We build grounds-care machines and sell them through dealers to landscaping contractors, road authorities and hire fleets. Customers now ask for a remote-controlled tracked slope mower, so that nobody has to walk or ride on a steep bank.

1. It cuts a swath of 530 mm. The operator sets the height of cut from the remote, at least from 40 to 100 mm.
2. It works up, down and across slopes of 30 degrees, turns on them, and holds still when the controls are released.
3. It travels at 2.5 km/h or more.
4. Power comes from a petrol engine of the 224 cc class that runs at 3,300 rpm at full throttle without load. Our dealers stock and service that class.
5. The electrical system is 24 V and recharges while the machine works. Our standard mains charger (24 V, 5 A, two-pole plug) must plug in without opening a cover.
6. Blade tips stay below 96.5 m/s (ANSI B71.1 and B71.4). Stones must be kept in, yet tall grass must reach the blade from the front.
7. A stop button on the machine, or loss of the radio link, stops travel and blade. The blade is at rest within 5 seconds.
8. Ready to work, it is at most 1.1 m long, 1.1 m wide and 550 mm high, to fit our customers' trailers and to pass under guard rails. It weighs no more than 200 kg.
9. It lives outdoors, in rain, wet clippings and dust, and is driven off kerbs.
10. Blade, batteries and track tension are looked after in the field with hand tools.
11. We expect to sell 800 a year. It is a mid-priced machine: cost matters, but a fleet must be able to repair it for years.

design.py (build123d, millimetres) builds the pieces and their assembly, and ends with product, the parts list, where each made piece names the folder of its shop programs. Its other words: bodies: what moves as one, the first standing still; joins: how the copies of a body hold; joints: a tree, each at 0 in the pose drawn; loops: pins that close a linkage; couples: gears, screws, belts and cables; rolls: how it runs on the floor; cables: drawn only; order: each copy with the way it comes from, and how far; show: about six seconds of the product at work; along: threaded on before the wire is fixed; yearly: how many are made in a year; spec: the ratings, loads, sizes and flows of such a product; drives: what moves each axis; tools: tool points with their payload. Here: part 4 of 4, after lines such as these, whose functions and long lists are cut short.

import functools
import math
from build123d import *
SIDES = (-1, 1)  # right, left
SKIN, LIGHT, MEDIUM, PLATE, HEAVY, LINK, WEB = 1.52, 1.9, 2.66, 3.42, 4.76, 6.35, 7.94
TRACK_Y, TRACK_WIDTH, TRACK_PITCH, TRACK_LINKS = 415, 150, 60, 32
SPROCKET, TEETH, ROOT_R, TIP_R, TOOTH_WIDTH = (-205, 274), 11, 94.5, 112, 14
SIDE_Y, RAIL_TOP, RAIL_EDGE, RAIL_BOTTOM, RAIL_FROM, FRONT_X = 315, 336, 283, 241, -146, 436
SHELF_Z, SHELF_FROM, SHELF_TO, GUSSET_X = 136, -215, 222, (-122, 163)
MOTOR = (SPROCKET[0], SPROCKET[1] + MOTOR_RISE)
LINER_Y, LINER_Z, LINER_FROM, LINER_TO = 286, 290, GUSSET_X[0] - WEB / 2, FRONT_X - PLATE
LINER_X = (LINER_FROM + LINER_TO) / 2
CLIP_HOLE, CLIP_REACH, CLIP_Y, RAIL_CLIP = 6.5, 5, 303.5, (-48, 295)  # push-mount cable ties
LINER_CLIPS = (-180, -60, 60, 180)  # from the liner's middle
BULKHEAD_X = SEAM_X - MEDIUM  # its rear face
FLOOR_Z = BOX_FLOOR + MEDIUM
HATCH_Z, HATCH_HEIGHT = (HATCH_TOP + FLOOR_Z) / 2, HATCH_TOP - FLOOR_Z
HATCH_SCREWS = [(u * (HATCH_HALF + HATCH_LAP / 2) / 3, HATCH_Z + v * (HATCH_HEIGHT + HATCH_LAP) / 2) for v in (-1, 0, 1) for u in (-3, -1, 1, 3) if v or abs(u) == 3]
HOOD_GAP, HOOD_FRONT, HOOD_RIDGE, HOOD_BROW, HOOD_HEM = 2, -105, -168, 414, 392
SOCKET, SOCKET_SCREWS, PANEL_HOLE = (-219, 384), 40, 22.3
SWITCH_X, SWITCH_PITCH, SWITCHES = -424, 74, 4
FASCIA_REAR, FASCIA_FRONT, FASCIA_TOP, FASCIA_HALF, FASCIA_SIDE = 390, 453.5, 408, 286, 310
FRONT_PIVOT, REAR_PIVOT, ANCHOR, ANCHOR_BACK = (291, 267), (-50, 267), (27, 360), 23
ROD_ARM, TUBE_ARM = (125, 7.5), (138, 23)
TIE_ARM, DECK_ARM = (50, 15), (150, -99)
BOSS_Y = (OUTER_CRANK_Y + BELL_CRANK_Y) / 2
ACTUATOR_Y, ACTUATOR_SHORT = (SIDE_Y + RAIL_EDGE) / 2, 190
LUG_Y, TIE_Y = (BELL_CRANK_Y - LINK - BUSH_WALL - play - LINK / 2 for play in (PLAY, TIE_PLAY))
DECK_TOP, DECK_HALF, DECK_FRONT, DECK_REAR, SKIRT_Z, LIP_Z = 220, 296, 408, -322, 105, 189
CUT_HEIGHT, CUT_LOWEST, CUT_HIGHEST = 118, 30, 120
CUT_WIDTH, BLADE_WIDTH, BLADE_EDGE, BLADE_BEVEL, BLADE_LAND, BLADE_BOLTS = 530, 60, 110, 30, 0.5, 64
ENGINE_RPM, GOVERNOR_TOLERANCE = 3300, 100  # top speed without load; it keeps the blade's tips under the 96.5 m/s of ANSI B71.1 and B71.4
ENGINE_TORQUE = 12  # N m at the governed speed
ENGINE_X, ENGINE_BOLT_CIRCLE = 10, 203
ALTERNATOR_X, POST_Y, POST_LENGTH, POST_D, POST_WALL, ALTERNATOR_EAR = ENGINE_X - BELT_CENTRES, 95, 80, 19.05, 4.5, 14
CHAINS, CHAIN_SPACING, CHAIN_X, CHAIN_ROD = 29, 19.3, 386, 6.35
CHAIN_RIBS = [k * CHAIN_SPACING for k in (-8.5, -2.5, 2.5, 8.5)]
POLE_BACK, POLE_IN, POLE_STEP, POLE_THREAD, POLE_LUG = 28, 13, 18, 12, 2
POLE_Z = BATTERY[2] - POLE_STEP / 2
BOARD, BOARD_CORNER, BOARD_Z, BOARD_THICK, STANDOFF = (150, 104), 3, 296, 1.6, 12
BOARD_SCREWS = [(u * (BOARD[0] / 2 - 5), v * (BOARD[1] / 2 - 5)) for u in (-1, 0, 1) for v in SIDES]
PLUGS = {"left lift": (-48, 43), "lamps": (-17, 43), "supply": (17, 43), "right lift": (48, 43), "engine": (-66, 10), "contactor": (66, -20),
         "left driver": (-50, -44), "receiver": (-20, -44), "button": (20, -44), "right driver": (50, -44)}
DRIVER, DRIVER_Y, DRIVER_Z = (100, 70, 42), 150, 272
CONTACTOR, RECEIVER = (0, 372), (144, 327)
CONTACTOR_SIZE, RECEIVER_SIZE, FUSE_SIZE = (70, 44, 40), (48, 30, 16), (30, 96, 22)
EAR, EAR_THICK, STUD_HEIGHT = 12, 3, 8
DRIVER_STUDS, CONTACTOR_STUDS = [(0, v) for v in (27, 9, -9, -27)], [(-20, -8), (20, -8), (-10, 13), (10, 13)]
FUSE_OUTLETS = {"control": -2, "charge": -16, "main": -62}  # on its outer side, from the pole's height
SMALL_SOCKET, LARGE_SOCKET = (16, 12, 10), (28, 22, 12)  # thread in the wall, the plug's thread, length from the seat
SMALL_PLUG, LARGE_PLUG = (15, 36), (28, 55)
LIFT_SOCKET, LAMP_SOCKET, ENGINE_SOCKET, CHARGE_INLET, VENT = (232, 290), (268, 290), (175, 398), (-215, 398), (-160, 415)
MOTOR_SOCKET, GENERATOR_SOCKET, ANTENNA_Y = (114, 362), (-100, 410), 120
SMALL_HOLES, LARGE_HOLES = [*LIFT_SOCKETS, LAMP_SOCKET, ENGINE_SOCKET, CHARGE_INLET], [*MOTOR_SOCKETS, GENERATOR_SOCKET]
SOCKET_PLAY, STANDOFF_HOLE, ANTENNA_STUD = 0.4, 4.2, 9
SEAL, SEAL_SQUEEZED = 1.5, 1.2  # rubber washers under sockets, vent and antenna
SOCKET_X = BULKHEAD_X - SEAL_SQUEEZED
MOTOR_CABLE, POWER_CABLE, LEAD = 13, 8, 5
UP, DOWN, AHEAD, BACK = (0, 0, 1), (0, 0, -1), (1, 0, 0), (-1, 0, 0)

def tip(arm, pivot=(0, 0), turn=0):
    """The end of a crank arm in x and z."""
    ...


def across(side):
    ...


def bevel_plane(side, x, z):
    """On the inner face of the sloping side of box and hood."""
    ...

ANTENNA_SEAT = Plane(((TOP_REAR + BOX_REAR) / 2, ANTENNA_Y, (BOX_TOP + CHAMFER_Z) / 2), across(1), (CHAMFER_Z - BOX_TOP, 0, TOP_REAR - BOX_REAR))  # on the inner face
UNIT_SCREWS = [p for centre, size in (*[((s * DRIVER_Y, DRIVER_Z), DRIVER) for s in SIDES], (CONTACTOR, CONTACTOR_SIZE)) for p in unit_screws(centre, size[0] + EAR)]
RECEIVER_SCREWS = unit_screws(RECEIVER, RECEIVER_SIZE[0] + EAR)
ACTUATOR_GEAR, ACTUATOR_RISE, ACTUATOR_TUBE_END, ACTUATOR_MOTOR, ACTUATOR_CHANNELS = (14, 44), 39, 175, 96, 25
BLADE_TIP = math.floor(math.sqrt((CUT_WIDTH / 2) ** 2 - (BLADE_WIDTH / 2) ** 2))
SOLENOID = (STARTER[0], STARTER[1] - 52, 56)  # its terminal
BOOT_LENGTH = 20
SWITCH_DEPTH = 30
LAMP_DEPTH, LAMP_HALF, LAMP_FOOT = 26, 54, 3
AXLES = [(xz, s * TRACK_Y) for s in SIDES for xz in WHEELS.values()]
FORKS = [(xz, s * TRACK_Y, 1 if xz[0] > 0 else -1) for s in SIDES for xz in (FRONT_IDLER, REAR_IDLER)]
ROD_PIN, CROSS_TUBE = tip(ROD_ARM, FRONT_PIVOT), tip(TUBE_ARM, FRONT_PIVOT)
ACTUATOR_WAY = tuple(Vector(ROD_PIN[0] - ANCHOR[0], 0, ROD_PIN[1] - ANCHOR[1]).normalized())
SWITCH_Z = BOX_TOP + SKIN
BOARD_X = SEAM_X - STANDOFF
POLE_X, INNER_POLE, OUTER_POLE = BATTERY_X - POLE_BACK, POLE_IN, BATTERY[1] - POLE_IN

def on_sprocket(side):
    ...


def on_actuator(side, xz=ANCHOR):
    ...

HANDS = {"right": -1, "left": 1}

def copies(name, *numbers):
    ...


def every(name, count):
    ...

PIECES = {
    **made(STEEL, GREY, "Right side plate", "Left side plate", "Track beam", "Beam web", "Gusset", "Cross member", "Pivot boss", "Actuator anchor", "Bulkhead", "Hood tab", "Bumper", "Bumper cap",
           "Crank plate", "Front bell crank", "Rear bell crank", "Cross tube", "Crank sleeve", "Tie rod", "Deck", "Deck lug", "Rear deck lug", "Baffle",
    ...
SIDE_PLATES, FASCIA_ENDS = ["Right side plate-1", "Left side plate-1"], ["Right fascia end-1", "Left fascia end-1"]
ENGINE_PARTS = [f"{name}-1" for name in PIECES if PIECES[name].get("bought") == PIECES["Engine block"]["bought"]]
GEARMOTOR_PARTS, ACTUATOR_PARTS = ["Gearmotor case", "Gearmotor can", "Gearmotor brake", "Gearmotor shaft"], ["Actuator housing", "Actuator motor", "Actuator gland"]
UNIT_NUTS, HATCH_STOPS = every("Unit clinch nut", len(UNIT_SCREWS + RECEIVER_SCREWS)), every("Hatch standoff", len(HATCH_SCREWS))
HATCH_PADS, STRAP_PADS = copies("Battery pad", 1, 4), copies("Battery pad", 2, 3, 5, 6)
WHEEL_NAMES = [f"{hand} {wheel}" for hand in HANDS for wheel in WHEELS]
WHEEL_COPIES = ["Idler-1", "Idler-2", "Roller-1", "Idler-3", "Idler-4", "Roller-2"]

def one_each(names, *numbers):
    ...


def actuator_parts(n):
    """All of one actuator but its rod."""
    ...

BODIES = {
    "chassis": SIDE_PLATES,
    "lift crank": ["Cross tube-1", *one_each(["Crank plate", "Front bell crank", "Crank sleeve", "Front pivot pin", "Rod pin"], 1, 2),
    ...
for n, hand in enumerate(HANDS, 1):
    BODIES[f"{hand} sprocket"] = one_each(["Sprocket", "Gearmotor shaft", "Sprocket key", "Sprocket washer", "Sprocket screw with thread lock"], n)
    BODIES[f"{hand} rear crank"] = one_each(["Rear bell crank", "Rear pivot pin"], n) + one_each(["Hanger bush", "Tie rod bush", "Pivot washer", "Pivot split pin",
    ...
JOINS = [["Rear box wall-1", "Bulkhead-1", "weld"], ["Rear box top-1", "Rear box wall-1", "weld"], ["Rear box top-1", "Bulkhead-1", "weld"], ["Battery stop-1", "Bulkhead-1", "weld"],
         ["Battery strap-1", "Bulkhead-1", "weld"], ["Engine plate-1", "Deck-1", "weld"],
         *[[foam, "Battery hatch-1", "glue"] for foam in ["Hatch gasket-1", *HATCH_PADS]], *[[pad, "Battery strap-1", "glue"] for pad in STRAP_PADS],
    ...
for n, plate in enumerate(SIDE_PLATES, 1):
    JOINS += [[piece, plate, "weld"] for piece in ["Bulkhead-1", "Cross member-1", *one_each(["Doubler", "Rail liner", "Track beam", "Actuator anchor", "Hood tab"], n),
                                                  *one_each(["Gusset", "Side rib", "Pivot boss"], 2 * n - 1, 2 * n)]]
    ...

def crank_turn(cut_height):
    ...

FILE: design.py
def stroke(cut_height):
    return round(math.dist(ANCHOR, tip(ROD_ARM, FRONT_PIVOT, crank_turn(cut_height))) - math.dist(ANCHOR, ROD_PIN), 1)


def pin(xz, y):
    return {"at": [xz[0], y, xz[1]], "axis": [0, 1, 0]}


def hinge(name, on, moves, xz, y):
    return {"name": name, "type": "hinge", "on": on, "moves": moves, **pin(xz, y)}


LIFT_RANGE = [stroke(CUT_LOWEST), stroke(CUT_HIGHEST)]
JOINTS = [hinge("lift crank", "chassis", "lift crank", FRONT_PIVOT, 0), hinge("deck", "lift crank", "deck", tip(DECK_ARM, FRONT_PIVOT), 0),
          {"name": "blade", "type": "hinge", "on": "deck", "moves": "blade", "at": [ENGINE_X, 0, DECK_TOP], "axis": list(DOWN)},
          {"name": "alternator", "type": "hinge", "on": "deck", "moves": "alternator rotor", "at": [ALTERNATOR_X, 0, DECK_TOP], "axis": list(DOWN)},
          *[hinge(name, "chassis", name, xz, y) for name, (xz, y) in zip(WHEEL_NAMES, AXLES)]]
# The engine drives the blade without a clutch; its flywheel brake stops both within 5 s. The two actuators move one linkage, and the board keeps them in step by their potentiometers.
LOOPS, DRIVES = [], [{"joint": "blade", "by": ["Engine block-1", "Engine crankshaft-1"], "rated": ENGINE_TORQUE, "peak": 14, "speed": ENGINE_RPM * 360 // 60, "brake": True}]
for n, (hand, s) in enumerate(HANDS.items(), 1):
    JOINTS += [hinge(f"{hand} sprocket", "chassis", f"{hand} sprocket", SPROCKET, s * TRACK_Y),
               hinge(f"{hand} actuator swing", "chassis", f"{hand} actuator", ANCHOR, s * ACTUATOR_Y),
               {"name": f"{hand} lift", "type": "slide", "on": f"{hand} actuator", "moves": f"{hand} actuator rod", "at": [ROD_PIN[0], s * ACTUATOR_Y, ROD_PIN[1]], "axis": list(ACTUATOR_WAY), "range": LIFT_RANGE},
               hinge(f"{hand} rear crank", "chassis", f"{hand} rear crank", REAR_PIVOT, s * BOSS_Y),
               hinge(f"{hand} tie rod", "lift crank", f"{hand} tie rod", tip(TIE_ARM, FRONT_PIVOT), s * TIE_Y)]
    LOOPS += [{"between": [f"{hand} actuator rod", "lift crank"], **pin(ROD_PIN, s * ACTUATOR_Y)},
              {"between": [f"{hand} tie rod", f"{hand} rear crank"], **pin(tip(TIE_ARM, REAR_PIVOT), s * TIE_Y)},
              {"between": ["deck", f"{hand} rear crank"], **pin(tip(DECK_ARM, REAR_PIVOT), s * LUG_Y), "type": "slot", "along": list(AHEAD)}]
    DRIVES += [{"joint": f"{hand} sprocket", "by": [f"Gearmotor case-{n}", f"Gearmotor shaft-{n}"], "rated": 58, "peak": 130, "speed": 450, "brake": True},  # 3 km/h
               {"joint": f"{hand} lift", "by": [f"Actuator housing-{n}", f"Actuator rod-{n}"], "rated": 1500, "peak": 1500, "speed": 6, "brake": True}]
COUPLES = [{"follows": "alternator", "drive": "blade", "between": ["Alternator rotor-1", "Engine pulley-1"], "belt": "V-belt-1"},
           *[{"follows": name, "drive": f"{name.split()[0]} sprocket", "between": [wheel, f"Sprocket-{k // 3 + 1}"], "belt": f"Track-{k // 3 + 1}"} for k, (name, wheel) in enumerate(zip(WHEEL_NAMES, WHEEL_COPIES))]]


# Order of assembly; each weldment is coated before anything is bolted or pinned to it
def put(pieces, way=None, travel=30):
    return {"put": [pieces] if isinstance(pieces, str) else pieces, **({"from": list(way), "travel": travel} if way else {})}


def put_along(pieces, *moves):
    return {**put(pieces), "path": [list(move) for move in moves]}


def aside(name, steps, way, travel):
    return [{"group": name, "steps": steps}, put(f"@{name}", way, travel)]


def each_side(name, travel=30, way=1, count=1):
    """Right and left copies come from outside; from inside if way is -1."""
    return [put(copies(name, *range(k * count + 1, (k + 1) * count + 1)), across(way * s), travel) for k, s in enumerate(SIDES)]


def in_place(pieces, how):
    return {**put(pieces), "in_place": how}


def fit_wheel(k):
    """A wheel gets its axle, bearings and spacers on the bench, and goes into the beam as one."""
    (x, _), _ = AXLES[k]
    steps = [put(WHEEL_COPIES[k])]
    for j, s in enumerate(SIDES, 1):
        steps += [put(f"Axle-{k + 1}", across(s), 80)] if s > 0 else []
        steps += [put(one_each(["Bearing outer ring", "Bearing inner ring"], 2 * k + j), across(s))]
    steps += [put(f"Axle spacer-{2 * k + j}", across(s), 15) for j, s in enumerate(SIDES, 1)]
    steps = aside(WHEEL_NAMES[k], steps, (math.copysign(1, x), 0, 0) if x else DOWN, 150)
    return steps + [put(f"{name}-{2 * k + j}", across(s), 28) for j, s in enumerate(SIDES, 1) for name in ("Axle washer", "Axle bolt with thread lock")]


WELD_CHASSIS = [
    put("Right side plate-1"),
    *aside("bulkhead", [put("Bulkhead-1"), put(every("Board standoff", len(BOARD_SCREWS)) + UNIT_NUTS, AHEAD)], across(1), 30),
    put("Left side plate-1", across(1), 50), *each_side("Doubler", 40, -1),
    *each_side("Knee brace", 40, -1), *each_side("Rail liner", 40, -1), *each_side("Side rib", 40, -1, 2), put("Cross member-1", AHEAD, 50),
    *each_side("Pivot boss", 40, -1, 2), put(every("Actuator anchor", 2), UP), put(every("Hood tab", 2), UP), put(every("Hood lug", 2), AHEAD),
    *[step for n, (hand, s) in enumerate(HANDS.items(), 1) for step in aside(f"{hand} beam", [put(f"Track beam-{n}"), put(copies("Beam web", 2 * n - 1, 2 * n), DOWN, 90)], across(s), 30)],
    put(every("Gusset", 4), UP), put("Battery stop-1", UP), put("Battery strap-1", UP), put(every("Stand seat", 2), DOWN),
    *aside("rear wall", [put("Rear box wall-1"), put(HATCH_STOPS, AHEAD, 10)], BACK, 180), put("Rear box top-1", UP, 100)]
RUNNING_GEAR = [
    *[step for k, (_, _, way) in enumerate(FORKS, 1) for step in (
        *aside(f"tensioner {k}", [put(f"Fork yoke-{k}"), put(f"Tension rod-{k}", (-way, 0, 0)), put(copies("Fork leg", 2 * k - 1, 2 * k), (way, 0, 0)),
                                  put(f"Tension nut-{2 * k}", (-way, 0, 0), 60)], (way, 0, 0), 270),
        put(f"Tension nut-{2 * k - 1}", (-way, 0, 0), 40))],
    *[step for k in range(len(AXLES)) for step in fit_wheel(k)],
    *[put(one_each(GEARMOTOR_PARTS, n), across(s), 160) for n, s in enumerate(SIDES, 1)],
    *each_side("Gearmotor bolt", count=4), *each_side("Gearmotor nut", 180, -1, 4), put(every("Sprocket key", 2), on_sprocket(1).x_axis.direction, 10),
    *each_side("Sprocket", 60), *each_side("Sprocket washer"), *each_side("Sprocket screw with thread lock")]


def fit_crank(k, side):
    """A bell crank gets its bushes and the tie rod's pin on the bench."""
    return [put(one_each(["Hanger bush", "Tie rod bush"], k), across(-side), 10), put(f"Tie rod pin-{k}", across(side))]


LIFT = [
    *[put(copies("Pivot bush", *range(j, 9, 2)), across(s), 15) for j, s in enumerate(SIDES, 1)],
    *aside("lift crank", [put("Cross tube-1"), *each_side("Front bell crank", 70), *each_side("Crank sleeve", 60), *each_side("Crank plate"),
                          *[step for n, s in enumerate(SIDES, 1) for step in fit_crank(2 * n - 1, s)]], UP, 200),
    *each_side("Front pivot pin", 70),
    *[step for n, (hand, s) in enumerate(HANDS.items(), 1) for step in aside(f"{hand} rear crank", [put(f"Rear bell crank-{n}"), *fit_crank(2 * n, s)], across(-s), 30)],
    *each_side("Rear pivot pin", 70), *each_side("Pivot washer", 15, -1, 2), put(every("Pivot split pin", 4), BACK, 35),
    *each_side("Tie rod", 25, -1), *each_side("Tie rod washer", 15, -1, 2), put(every("Tie rod split pin", 4), BACK)]
DECK = [
    put("Deck-1"), put("Engine plate-1", DOWN, 120), put(every("Baffle", 2), DOWN, 120), put(one_each(["Deck lug", "Rear deck lug"], 1, 2), UP),
    put(ENGINE_PARTS, UP, 120), put(every("Engine bolt with thread lock", 3), DOWN), put("Crankshaft key-1", AHEAD, 10), put("Engine pulley-1", DOWN, 90),
    put(every("Alternator post", 2), UP), put(["Alternator-1", "Alternator rotor-1"], UP, 100), put(every("Alternator washer", 2), UP), put(every("Alternator bolt", 2), UP, 130),
    put(every("Alternator nut", 2), DOWN), in_place("V-belt-1", "wound"),  # laid on with the alternator slid forward, before its nuts are tightened
    put("Belt guard-1", DOWN, 120), put(every("Guard bolt with thread lock", 4), DOWN), put("Blade adapter-1", DOWN, 60),
    put("Blade-1", DOWN), put(every("Blade drive bolt with thread lock", 2), DOWN), put("Blade washer-1", DOWN), put("Blade bolt with thread lock-1", DOWN, 40),
    *aside("chain curtain", [put("Chain hanger-1"), put(every("Lip clinch nut", 4), BACK, 10), put(every("Chain rib", len(CHAIN_RIBS)), UP),
                             put(every("Chain", CHAINS), DOWN), put("Chain rod-1", across(-1), 2 * DECK_HALF)], DOWN, 120),
    put(every("Lip washer", 4), AHEAD), put(every("Lip bolt with thread lock", 4), AHEAD)]
HANG_DECK = [
    *aside("deck", DECK, DOWN, 450), *each_side("Hanger pin", 30, -1, 2),
    *[put_along(copies("Hanger washer", 2 * n - 1, 2 * n), (0, 12 * s, 0), (-40, 0, 0), (0, -120 * s, 0)) for n, s in enumerate(SIDES, 1)], put(every("Hanger split pin", 4), BACK),
    *[put_along([*actuator_parts(n), f"Actuator rod-{n}"], (0, 0, 100)) for n in (1, 2)], *each_side("Anchor pin", 50), *each_side("Rod pin", 60),
    *each_side("Eye washer", 12, -1, 2), put(every("Eye split pin", 4), UP)]
THROUGH_HATCH = (-200, 0, 0)
SOCKETS = dict(zip([*one_each(["Lift socket", "Loom socket"], 1, 2), "Charge lead socket-1", *every("Motor socket", 2), "Generator socket-1"], SMALL_HOLES + LARGE_HOLES))
SOCKET_SEALS = every("Small socket seal", len(SMALL_HOLES)) + every("Large socket seal", len(LARGE_HOLES))


def with_seal(piece, seal, way, *moves):
    """A piece gets its sealing washer on the bench, and goes into its hole with it."""
    return [{"group": f"sealed {piece}", "steps": [put(piece), put(seal, way, 15)]}, put_along(f"@sealed {piece}", *moves)]

ELECTRICS = [
    put(["Emergency stop button-1", "Emergency stop head-1"], UP, 40), put(["Battery gauge-1", "Key switch-1"], UP, 40), put(["Start button-1", "Start button lens-1"], UP, 40),
    put_along(every("Panel nut", SWITCHES), (0, 0, -30), (25, 0, 0), (0, 0, -60), (0, 52, 0), THROUGH_HATCH),
    *with_seal("Radio antenna-1", "Antenna seal-1", -ANTENNA_SEAT.z_dir, ANTENNA_SEAT.z_dir * 15),
    put_along("Antenna nut-1", ANTENNA_SEAT.z_dir * -10, (-9, 0, -12), (0, 0, -40), THROUGH_HATCH),
    *with_seal("Box vent-1", "Vent seal-1", BACK, (15, 0, 0)), put_along("Vent nut-1", (-15, 0, 0), (0, 0, -100), THROUGH_HATCH),
    *[step for (socket, (y, z)), seal in zip(SOCKETS.items(), SOCKET_SEALS) for step in with_seal(socket, seal, AHEAD, (-30, 0, 0), (0, -y / 2, HATCH_Z - z), THROUGH_HATCH)],
    put(every("Small socket nut", len(SMALL_HOLES)) + every("Large socket nut", len(LARGE_HOLES)), AHEAD, 15),
    *[put_along(f"Motor driver-{n}", (-20, 0, 20), (0, -40 * s, 0), THROUGH_HATCH) for n, s in enumerate(SIDES, 1)],
    put_along("Contactor-1", (-20, 0, 0), (0, 0, -30), THROUGH_HATCH), put(every("Unit screw with thread lock", len(UNIT_SCREWS)), BACK, 200),
    put("Radio receiver-1", BACK, 200), put(every("Receiver screw with nylon patch", len(RECEIVER_SCREWS)), BACK, 200),
    put("Control board-1", BACK, 200), put(every("Board screw with thread lock", len(BOARD_SCREWS)), BACK, 200),
    put([socket.replace("socket", "plug") for socket in SOCKETS], AHEAD, 15), put(every("Rail tie", 2), UP, 15), put(every("Liner tie", len(LINER_CLIPS)), DOWN, 12),
    *[put_along(pad, (0, -20 * s, -10), THROUGH_HATCH) for pad, s in zip(STRAP_PADS, (-1, -1, 1, 1))],
    put("Battery-1", BACK, 100), put("Battery-2", BACK, 100), put("Fuse box-1", BACK, 50), put("Terminal screw-1", BACK),
    *aside("hatch", [put("Battery hatch-1"), put(["Hatch gasket-1", *HATCH_PADS], AHEAD)], BACK, 30), put(every("Hatch screw with thread lock", len(HATCH_SCREWS)), BACK)]
COVERS = [
    *aside("hood", [put("Hood-1"), put(every("Hood clinch nut", 2), BACK, 10), put("Charge socket-1", AHEAD, 40), put(every("Socket screw", 2), AHEAD), put(every("Socket nut", 2), BACK, 15)], UP, 150),
    put(every("Hood screw with thread lock", 2), AHEAD, 15), *[put(f"Hood bolt with thread lock-{n}", bevel_plane(s, 0, 0).z_dir, 15) for n, s in enumerate(SIDES, 1)],
    in_place(every("Track", 2), "wound")]  # laid over the wheels with the idlers slid back; only then are the tension nuts and the idlers' bolts tightened
FRONT_END = [
    *aside("bumper", [put("Bumper-1"), put(every("Bumper cap", 2), BACK), put(every("Bumper sleeve", 4), BACK)], AHEAD, 120),
    put(every("Bumper washer", 4), AHEAD), put(every("Bumper bolt", 4), AHEAD, 50), put(every("Bumper nut", 4), BACK, 150),
    *aside("fascia", [put("Fascia-1"), *[put(end, across(s)) for end, s in zip(FASCIA_ENDS, SIDES)], *[put(one_each(["Lamp housing", "Lamp lens"], n), BACK, 70) for n in (1, 2)]], UP, 100),
    put(every("Fascia bolt", 4), DOWN, 100), put_along(every("Fascia nut", 4), (0, 0, 15), (-150, 0, 0))]


def cable(d, colour, *points):
    """Points lie on the chassis, or name their body first."""
    bodies = [p[0] if len(p) == 4 else "chassis" for p in points]
    places = [Vector(*p[-3:]) for p in points]
    ways = [(b - a) / (b - a).dot(b - a) for a, b in zip(places, places[1:])]
    ways = [way.normalized() for way in (ways[0], *[a + b for a, b in zip(ways, ways[1:])], ways[-1])]
    return {"d": d, "finish": f"{colour} rubber", "through": [[body, [round(v, 1) for v in place], [round(v, 3) for v in way]] for body, place, way in zip(bodies, places, ways)]}


def stud(yz, size, uv):
    return BULKHEAD_X - size[2] - STUD_HEIGHT, yz[0] - uv[0], yz[1] + uv[1]


def plug(name):
    return BOARD_X - BOARD_THICK, -PLUGS[name][0], BOARD_Z + PLUGS[name][1]


def to_plug(name):
    x, y, z = plug(name)
    return (x - 18, y, z), (x, y, z)


def pole(y):
    return POLE_X - POWER_CABLE / 2, y, FLOOR_Z + POLE_Z


def from_fuse(name):
    x, y, z = POLE_X + 5, -OUTER_POLE - POLE_IN - FUSE_SIZE[0], FLOOR_Z + POLE_Z + FUSE_OUTLETS[name]
    return (x, y, z), (x, y - 4, z)


def contact(k):
    return SWITCH_X + 9.5, -k * SWITCH_PITCH, SWITCH_Z - SWITCH_DEPTH + 5


def to_wall(yz, socket=SMALL_SOCKET, size=SMALL_PLUG, shift=0):
    """Rearward into a plug on the bulkhead."""
    x = SOCKET_X + socket[2] + size[1]
    return (x + 10, yz[0] + shift, yz[1]), (x, yz[0] + shift, yz[1])


def from_wall(yz, socket=SMALL_SOCKET, shift=0):
    """Rearward out of a socket, into the box."""
    x = SOCKET_X - socket[2]
    return (x, yz[0] + shift, yz[1]), (x - 4, yz[0] + shift, yz[1])


def by_tie(x, y=CLIP_Y, z=LINER_Z - CLIP_REACH):
    """Rearward through a cable tie."""
    return (x + 6, y, z), (x - 6, y, z)


def on_deck(*points):
    return [("deck", *p) for p in points]


def mirrored(points, side):
    return [(*p[:-2], side * p[-2], p[-1]) for p in points]


CONTACTOR_OUT, CONTACTOR_IN, _, COIL = (stud(CONTACTOR, CONTACTOR_SIZE, uv) for uv in CONTACTOR_STUDS)
MOTOR_STUD, PLUS_STUD, MINUS_STUD, SIGNAL_STUD = (stud((DRIVER_Y, DRIVER_Z), DRIVER, uv) for uv in DRIVER_STUDS)
RIGHT_PLUS, RIGHT_MINUS = mirrored([PLUS_STUD, MINUS_STUD], -1)
CHARGE_STUD, EARTH_STUD = (("deck", ALTERNATOR_X, s * 32, DECK_TOP + 140) for s in SIDES)
MOTOR_LEAD = [(MOTOR[0], 169, MOTOR[1]), (MOTOR[0], 162, MOTOR[1]), (-219, 128, 358), (-252, 114, 362), *to_wall(MOTOR_SOCKET, LARGE_SOCKET, LARGE_PLUG)]
ACTUATOR_LEAD = [(-11, 299, 388), (-14, 297, 366), (-23, 295, 348), *by_tie(*RAIL_CLIP, RAIL_TOP + CLIP_REACH), (-80, 287, 342), (-103, 277, 338), (-124, 275, 318), (-145, 272, 298),
                 (-185, 258, 291), (-245, 236, 290), *to_wall(LIFT_SOCKET)]
LAMP_BACK, RECEIVER_FACE = FASCIA_FRONT - LAMP_DEPTH, BULKHEAD_X - RECEIVER_SIZE[2]
LAMP_TIES = [by_tie(LINER_X + x) for x in LINER_CLIPS[::-1]]
# Rails. 24 V: two 20 Ah starter batteries in series, charged by the 45 A alternator. The fuse box hangs on the plus pole, so no plus cable is unfused: 100 A and 16 mm2
# to the starter and, through the 150 A contactor, to both drivers (25 A each at the rated torque, 55 A at the peak). The charging socket has a 10 A fuse of its own.
# The starter's current returns by an earth strap from engine to alternator, and on to the batteries; nothing on the board is earthed to the engine.
# 24 V control: 10 A fuse, key switch, stop button, control board. It feeds the contactor's coil, both track brakes and the engine's brake, all of which springs close;
# the engine's brake also earths the ignition. So the stop button, the key, a lost radio link or a broken lead stops tracks and blade.
# 5 V, 0.5 A: the board's converter, for its controller, the receiver and the actuators' potentiometers.
# Each gearmotor (three 6 mm2 phases, Hall sensors, brake) has one cable from its driver, which the board commands. Board relays reverse the actuators, crank the starter and
# release the engine's brake; its transistors switch lamps and contactor. The engine loom also feeds and commands the throttle; the start button and the receiver are inputs.
# Every lead that leaves the box ends in a keyed plug on the bulkhead, and passes no closed hole on its way.
BOX_CABLES = [
    cable(POWER_CABLE, "black", pole(-INNER_POLE), pole(INNER_POLE)),
    cable(POWER_CABLE, "red", *from_fuse("main"), (-477, -236, 324), (-450, -247, 328), (-416, -228, 336), (-403, -170, 350), (-403, -90, 362), CONTACTOR_IN),
    cable(POWER_CABLE, "red", CONTACTOR_OUT, (-404, 48, 352), (-411, 78, 314), (-406, 114, 294), PLUS_STUD),
    cable(POWER_CABLE, "red", PLUS_STUD, (-402, 100, 276), (-411, 0, 278), (-402, -100, 276), RIGHT_PLUS),
    cable(POWER_CABLE, "black", pole(OUTER_POLE), pole(OUTER_POLE + 20), (-486, 214, 380), (-460, 232, 362), (-424, 230, 322), (-401, 198, 276), MINUS_STUD),
    cable(POWER_CABLE, "black", MINUS_STUD, (-402, 100, 261), (-411, 0, 261), (-402, -100, 261), RIGHT_MINUS),
    cable(POWER_CABLE, "red", *from_wall(GENERATOR_SOCKET, LARGE_SOCKET, 4), (-386, -86, 405), (-398, -56, 386), CONTACTOR_IN),
    cable(POWER_CABLE, "black", *from_wall(GENERATOR_SOCKET, LARGE_SOCKET, -4), (-394, -116, 400), (-413, -150, 366), (-412, -186, 318), (-403, -180, 278), RIGHT_MINUS),
    *[cable(11, "black", *mirrored([*from_wall(MOTOR_SOCKET, LARGE_SOCKET), (-388, 119, 353), (-399, 134, 326), MOTOR_STUD], s)) for s in SIDES],
    *[cable(LEAD, "black", *mirrored([*from_wall(LIFT_SOCKET), (-380, 222, 300), (-378, 180, 322), (-372, 130, 322), (-384, 90, 331), (-389, 62, 337)], s), *to_plug(f"{hand} lift")) for hand, s in HANDS.items()],
    *[cable(4, "black", *to_plug(f"{hand} driver")[::-1], *mirrored([(-392, 70, 248), (-398, 116, 246), SIGNAL_STUD], s)) for hand, s in HANDS.items()],
    cable(LEAD, "black", *from_wall(LAMP_SOCKET), (-380, 258, 304), (-388, 222, 352), (-388, 160, 382), (-390, 92, 368), (-392, 48, 341), (-386, 24, 339), *to_plug("lamps")),
    cable(LEAD, "black", *from_wall(ENGINE_SOCKET), (-376, 164, 397), (-378, 120, 390), (-388, 84, 360), (-398, 70, 330), (-391, 66, 311), *to_plug("engine")),
    cable(3, "black", (RECEIVER_FACE, 128, 316), (-366, 126, 315), (-384, 100, 312), (-394, 66, 288), (-392, 30, 257), *to_plug("receiver")),
    cable(3, "black", (RECEIVER_FACE, 160, 336), (-366, 161, 338), (-388, 170, 358), (-408, 158, 402), (-432, 128, 416), (-466, 120, 411), tuple(ANTENNA_SEAT.offset(SKIN + SEAL_SQUEEZED - ANTENNA_STUD).origin)),
    cable(3, "red", *from_fuse("charge"), (-477, -226, 369), (-452, -229, 376), (-400, -219, 393), *from_wall(CHARGE_INLET, shift=-2)[::-1]),
    cable(3, "black", *from_wall(CHARGE_INLET, shift=2), (-378, -211, 388), (-392, -206, 340), (-396, -192, 274), RIGHT_MINUS),
    cable(3, "red", *from_fuse("control"), (-478, -224, 385), (-458, -222, 391), (-426, -206, 398), (-405, -184, 408), (-403, -158, 416), contact(2)),
    cable(3, "red", contact(2), (-403, -138, 420), (-398, -74, 426), (-403, -12, 420), contact(0)),
    cable(3, "red", contact(0), (-405, 0, 410), (-400, 0, 375), (-392, -8, 346), *to_plug("supply")),
    cable(3, "black", RIGHT_MINUS, (-396, -118, 270), (-396, -70, 303), (-386, -24, 333), *to_plug("supply")),
    cable(4, "black", contact(1), (-404, -68, 408), (-412, -52, 372), (-396, -26, 343), *to_plug("supply")),
    cable(4, "black", contact(3), (-402, -218, 408), (-388, -190, 394), (-376, -140, 386), (-378, -88, 376), (-400, -44, 326), (-400, -34, 284), (-390, -23, 257), *to_plug("button")),
    cable(4, "black", COIL, (-404, -18, 384), (-414, -36, 350), (-400, -58, 306), (-388, -65, 280), *to_plug("contactor"))]
CABLES = BOX_CABLES + [
    # The three leads from the deck to the bulkhead lie in open loops, which pay out as the deck swings down and forward
    cable(POWER_CABLE, "red", CHARGE_STUD, *on_deck((-186, -28, 368)), (-162, -40, 390), (-152, -82, 410), (-162, -132, 416), (-200, -154, 414), (-238, -122, 411),
          *to_wall(GENERATOR_SOCKET, LARGE_SOCKET, LARGE_PLUG, -4)),
    cable(POWER_CABLE, "black", EARTH_STUD, *on_deck((-236, 50, 368)), (-276, 52, 384), (-286, 18, 410), (-246, -8, 420), (-212, -44, 420), (-228, -86, 413),
          *to_wall(GENERATOR_SOCKET, LARGE_SOCKET, LARGE_PLUG, 4)),
    cable(POWER_CABLE, "red", *on_deck((ENGINE_X + SOLENOID[0], SOLENOID[1] - BOOT_LENGTH, DECK_TOP + SOLENOID[2]), (40, -194, 276), (26, -222, 280), (-12, -226, 293), (-90, -176, 326), (-156, -116, 354), (-190, -66, 366)), CHARGE_STUD),
    cable(POWER_CABLE, "black", *on_deck((ENGINE_X - 80, 20, 290), (-100, 21, 292), (-128, 24, 310), (-140, 27, 342), (-162, 30, 364), (-190, 32, 364)), EARTH_STUD),
    cable(6, "black", *on_deck((ENGINE_X + 100, 110, 307), (70, 116, 305), (-60, 136, 300), (-138, 126, 322)), (-160, 84, 368), (-184, 46, 408), (-222, 60, 424), (-236, 108, 422),
          (-252, 156, 409), *to_wall(ENGINE_SOCKET)),
    *[cable(MOTOR_CABLE, "black", *mirrored(MOTOR_LEAD, s)) for s in SIDES],
    *[cable(LEAD, "black", (f"{hand} actuator", *(on_actuator(s) * Pos(ACTUATOR_GEAR[0] - 15, 0, ACTUATOR_RISE + 8)).position), (f"{hand} actuator", 8, s * ACTUATOR_Y, 405),
            *mirrored(ACTUATOR_LEAD, s)) for hand, s in HANDS.items()],
    cable(LEAD, "black", (LAMP_BACK, 222, 362), (400, 222, 360), (379, 236, 347), (372, 260, 314), (368, 282, 285), (354, 300, 284), *LAMP_TIES[0], *LAMP_TIES[1], (184, 293, 284), (GUSSET_X[1], 284, 283), (140, 293, 284),
          *LAMP_TIES[2], *LAMP_TIES[3], (-70, 303, 285), (-98, 293, 284), (GUSSET_X[0], 283, 283), (-160, 280, 282), (-230, 272, 287), *to_wall(LAMP_SOCKET)),
    # The link between the lamps hangs on the side away from the exhaust, and passes that inside the fascia
    cable(LEAD, "black", (LAMP_BACK, 200, 362), (402, 200, 361), (382, 196, 342), (386, 182, 305), (408, 152, 278), (420, 80, 266), (408, 12, 278), (386, -16, 305), (381, -32, 340), (396, -58, 356),
          (408, -110, 356), (398, -170, 360), (408, -196, 362), (LAMP_BACK, -200, 362)),
    cable(LEAD, "black", (HOOD_FRONT + SKIN - 26, *SOCKET), (-142, -219, 387), (-168, -219, 411), (-205, -218, 420), (-250, -216, 408), *to_wall(CHARGE_INLET))]

TRACK_TURN = TEETH * TRACK_PITCH  # mm for one turn of a sprocket
product = {
    "name": "Remote-controlled tracked slope mower",
    "yearly": 800,
    "pieces": PIECES,
    "bodies": BODIES,
    "joins": JOINS,
    "joints": JOINTS,
    "loops": LOOPS,
    "couples": COUPLES,
    "drives": DRIVES,
    "tools": [{"on": "Blade-1", "at": [ENGINE_X, BLADE_TIP - BLADE_EDGE / 2, CUT_HEIGHT], "payload_kg": 0}],
    "rolls": {"along": list(AHEAD), "wheels": []},  # it runs on its tracks
    "cables": CABLES,
    "order": WELD_CHASSIS + RUNNING_GEAR + LIFT + FRONT_END + HANG_DECK + ELECTRICS + COVERS,
    "show": [{"move": {"blade": 720}, "seconds": 1},
             {"move": {"right lift": stroke(40), "blade": 2160}, "seconds": 1.5, "steady": True},
             {"move": {"roll": TRACK_TURN, "right sprocket": 360, "left sprocket": 360, "blade": 5040}, "seconds": 2.5, "steady": True},
             {"move": {"right lift": 0, "blade": 5760}, "seconds": 1.5}],
    "spec": {"size": [980, 980, 490], "grams": 160000, "volts": 24, "use": "vehicle, outdoor, wet", "rpm": ENGINE_RPM},
}
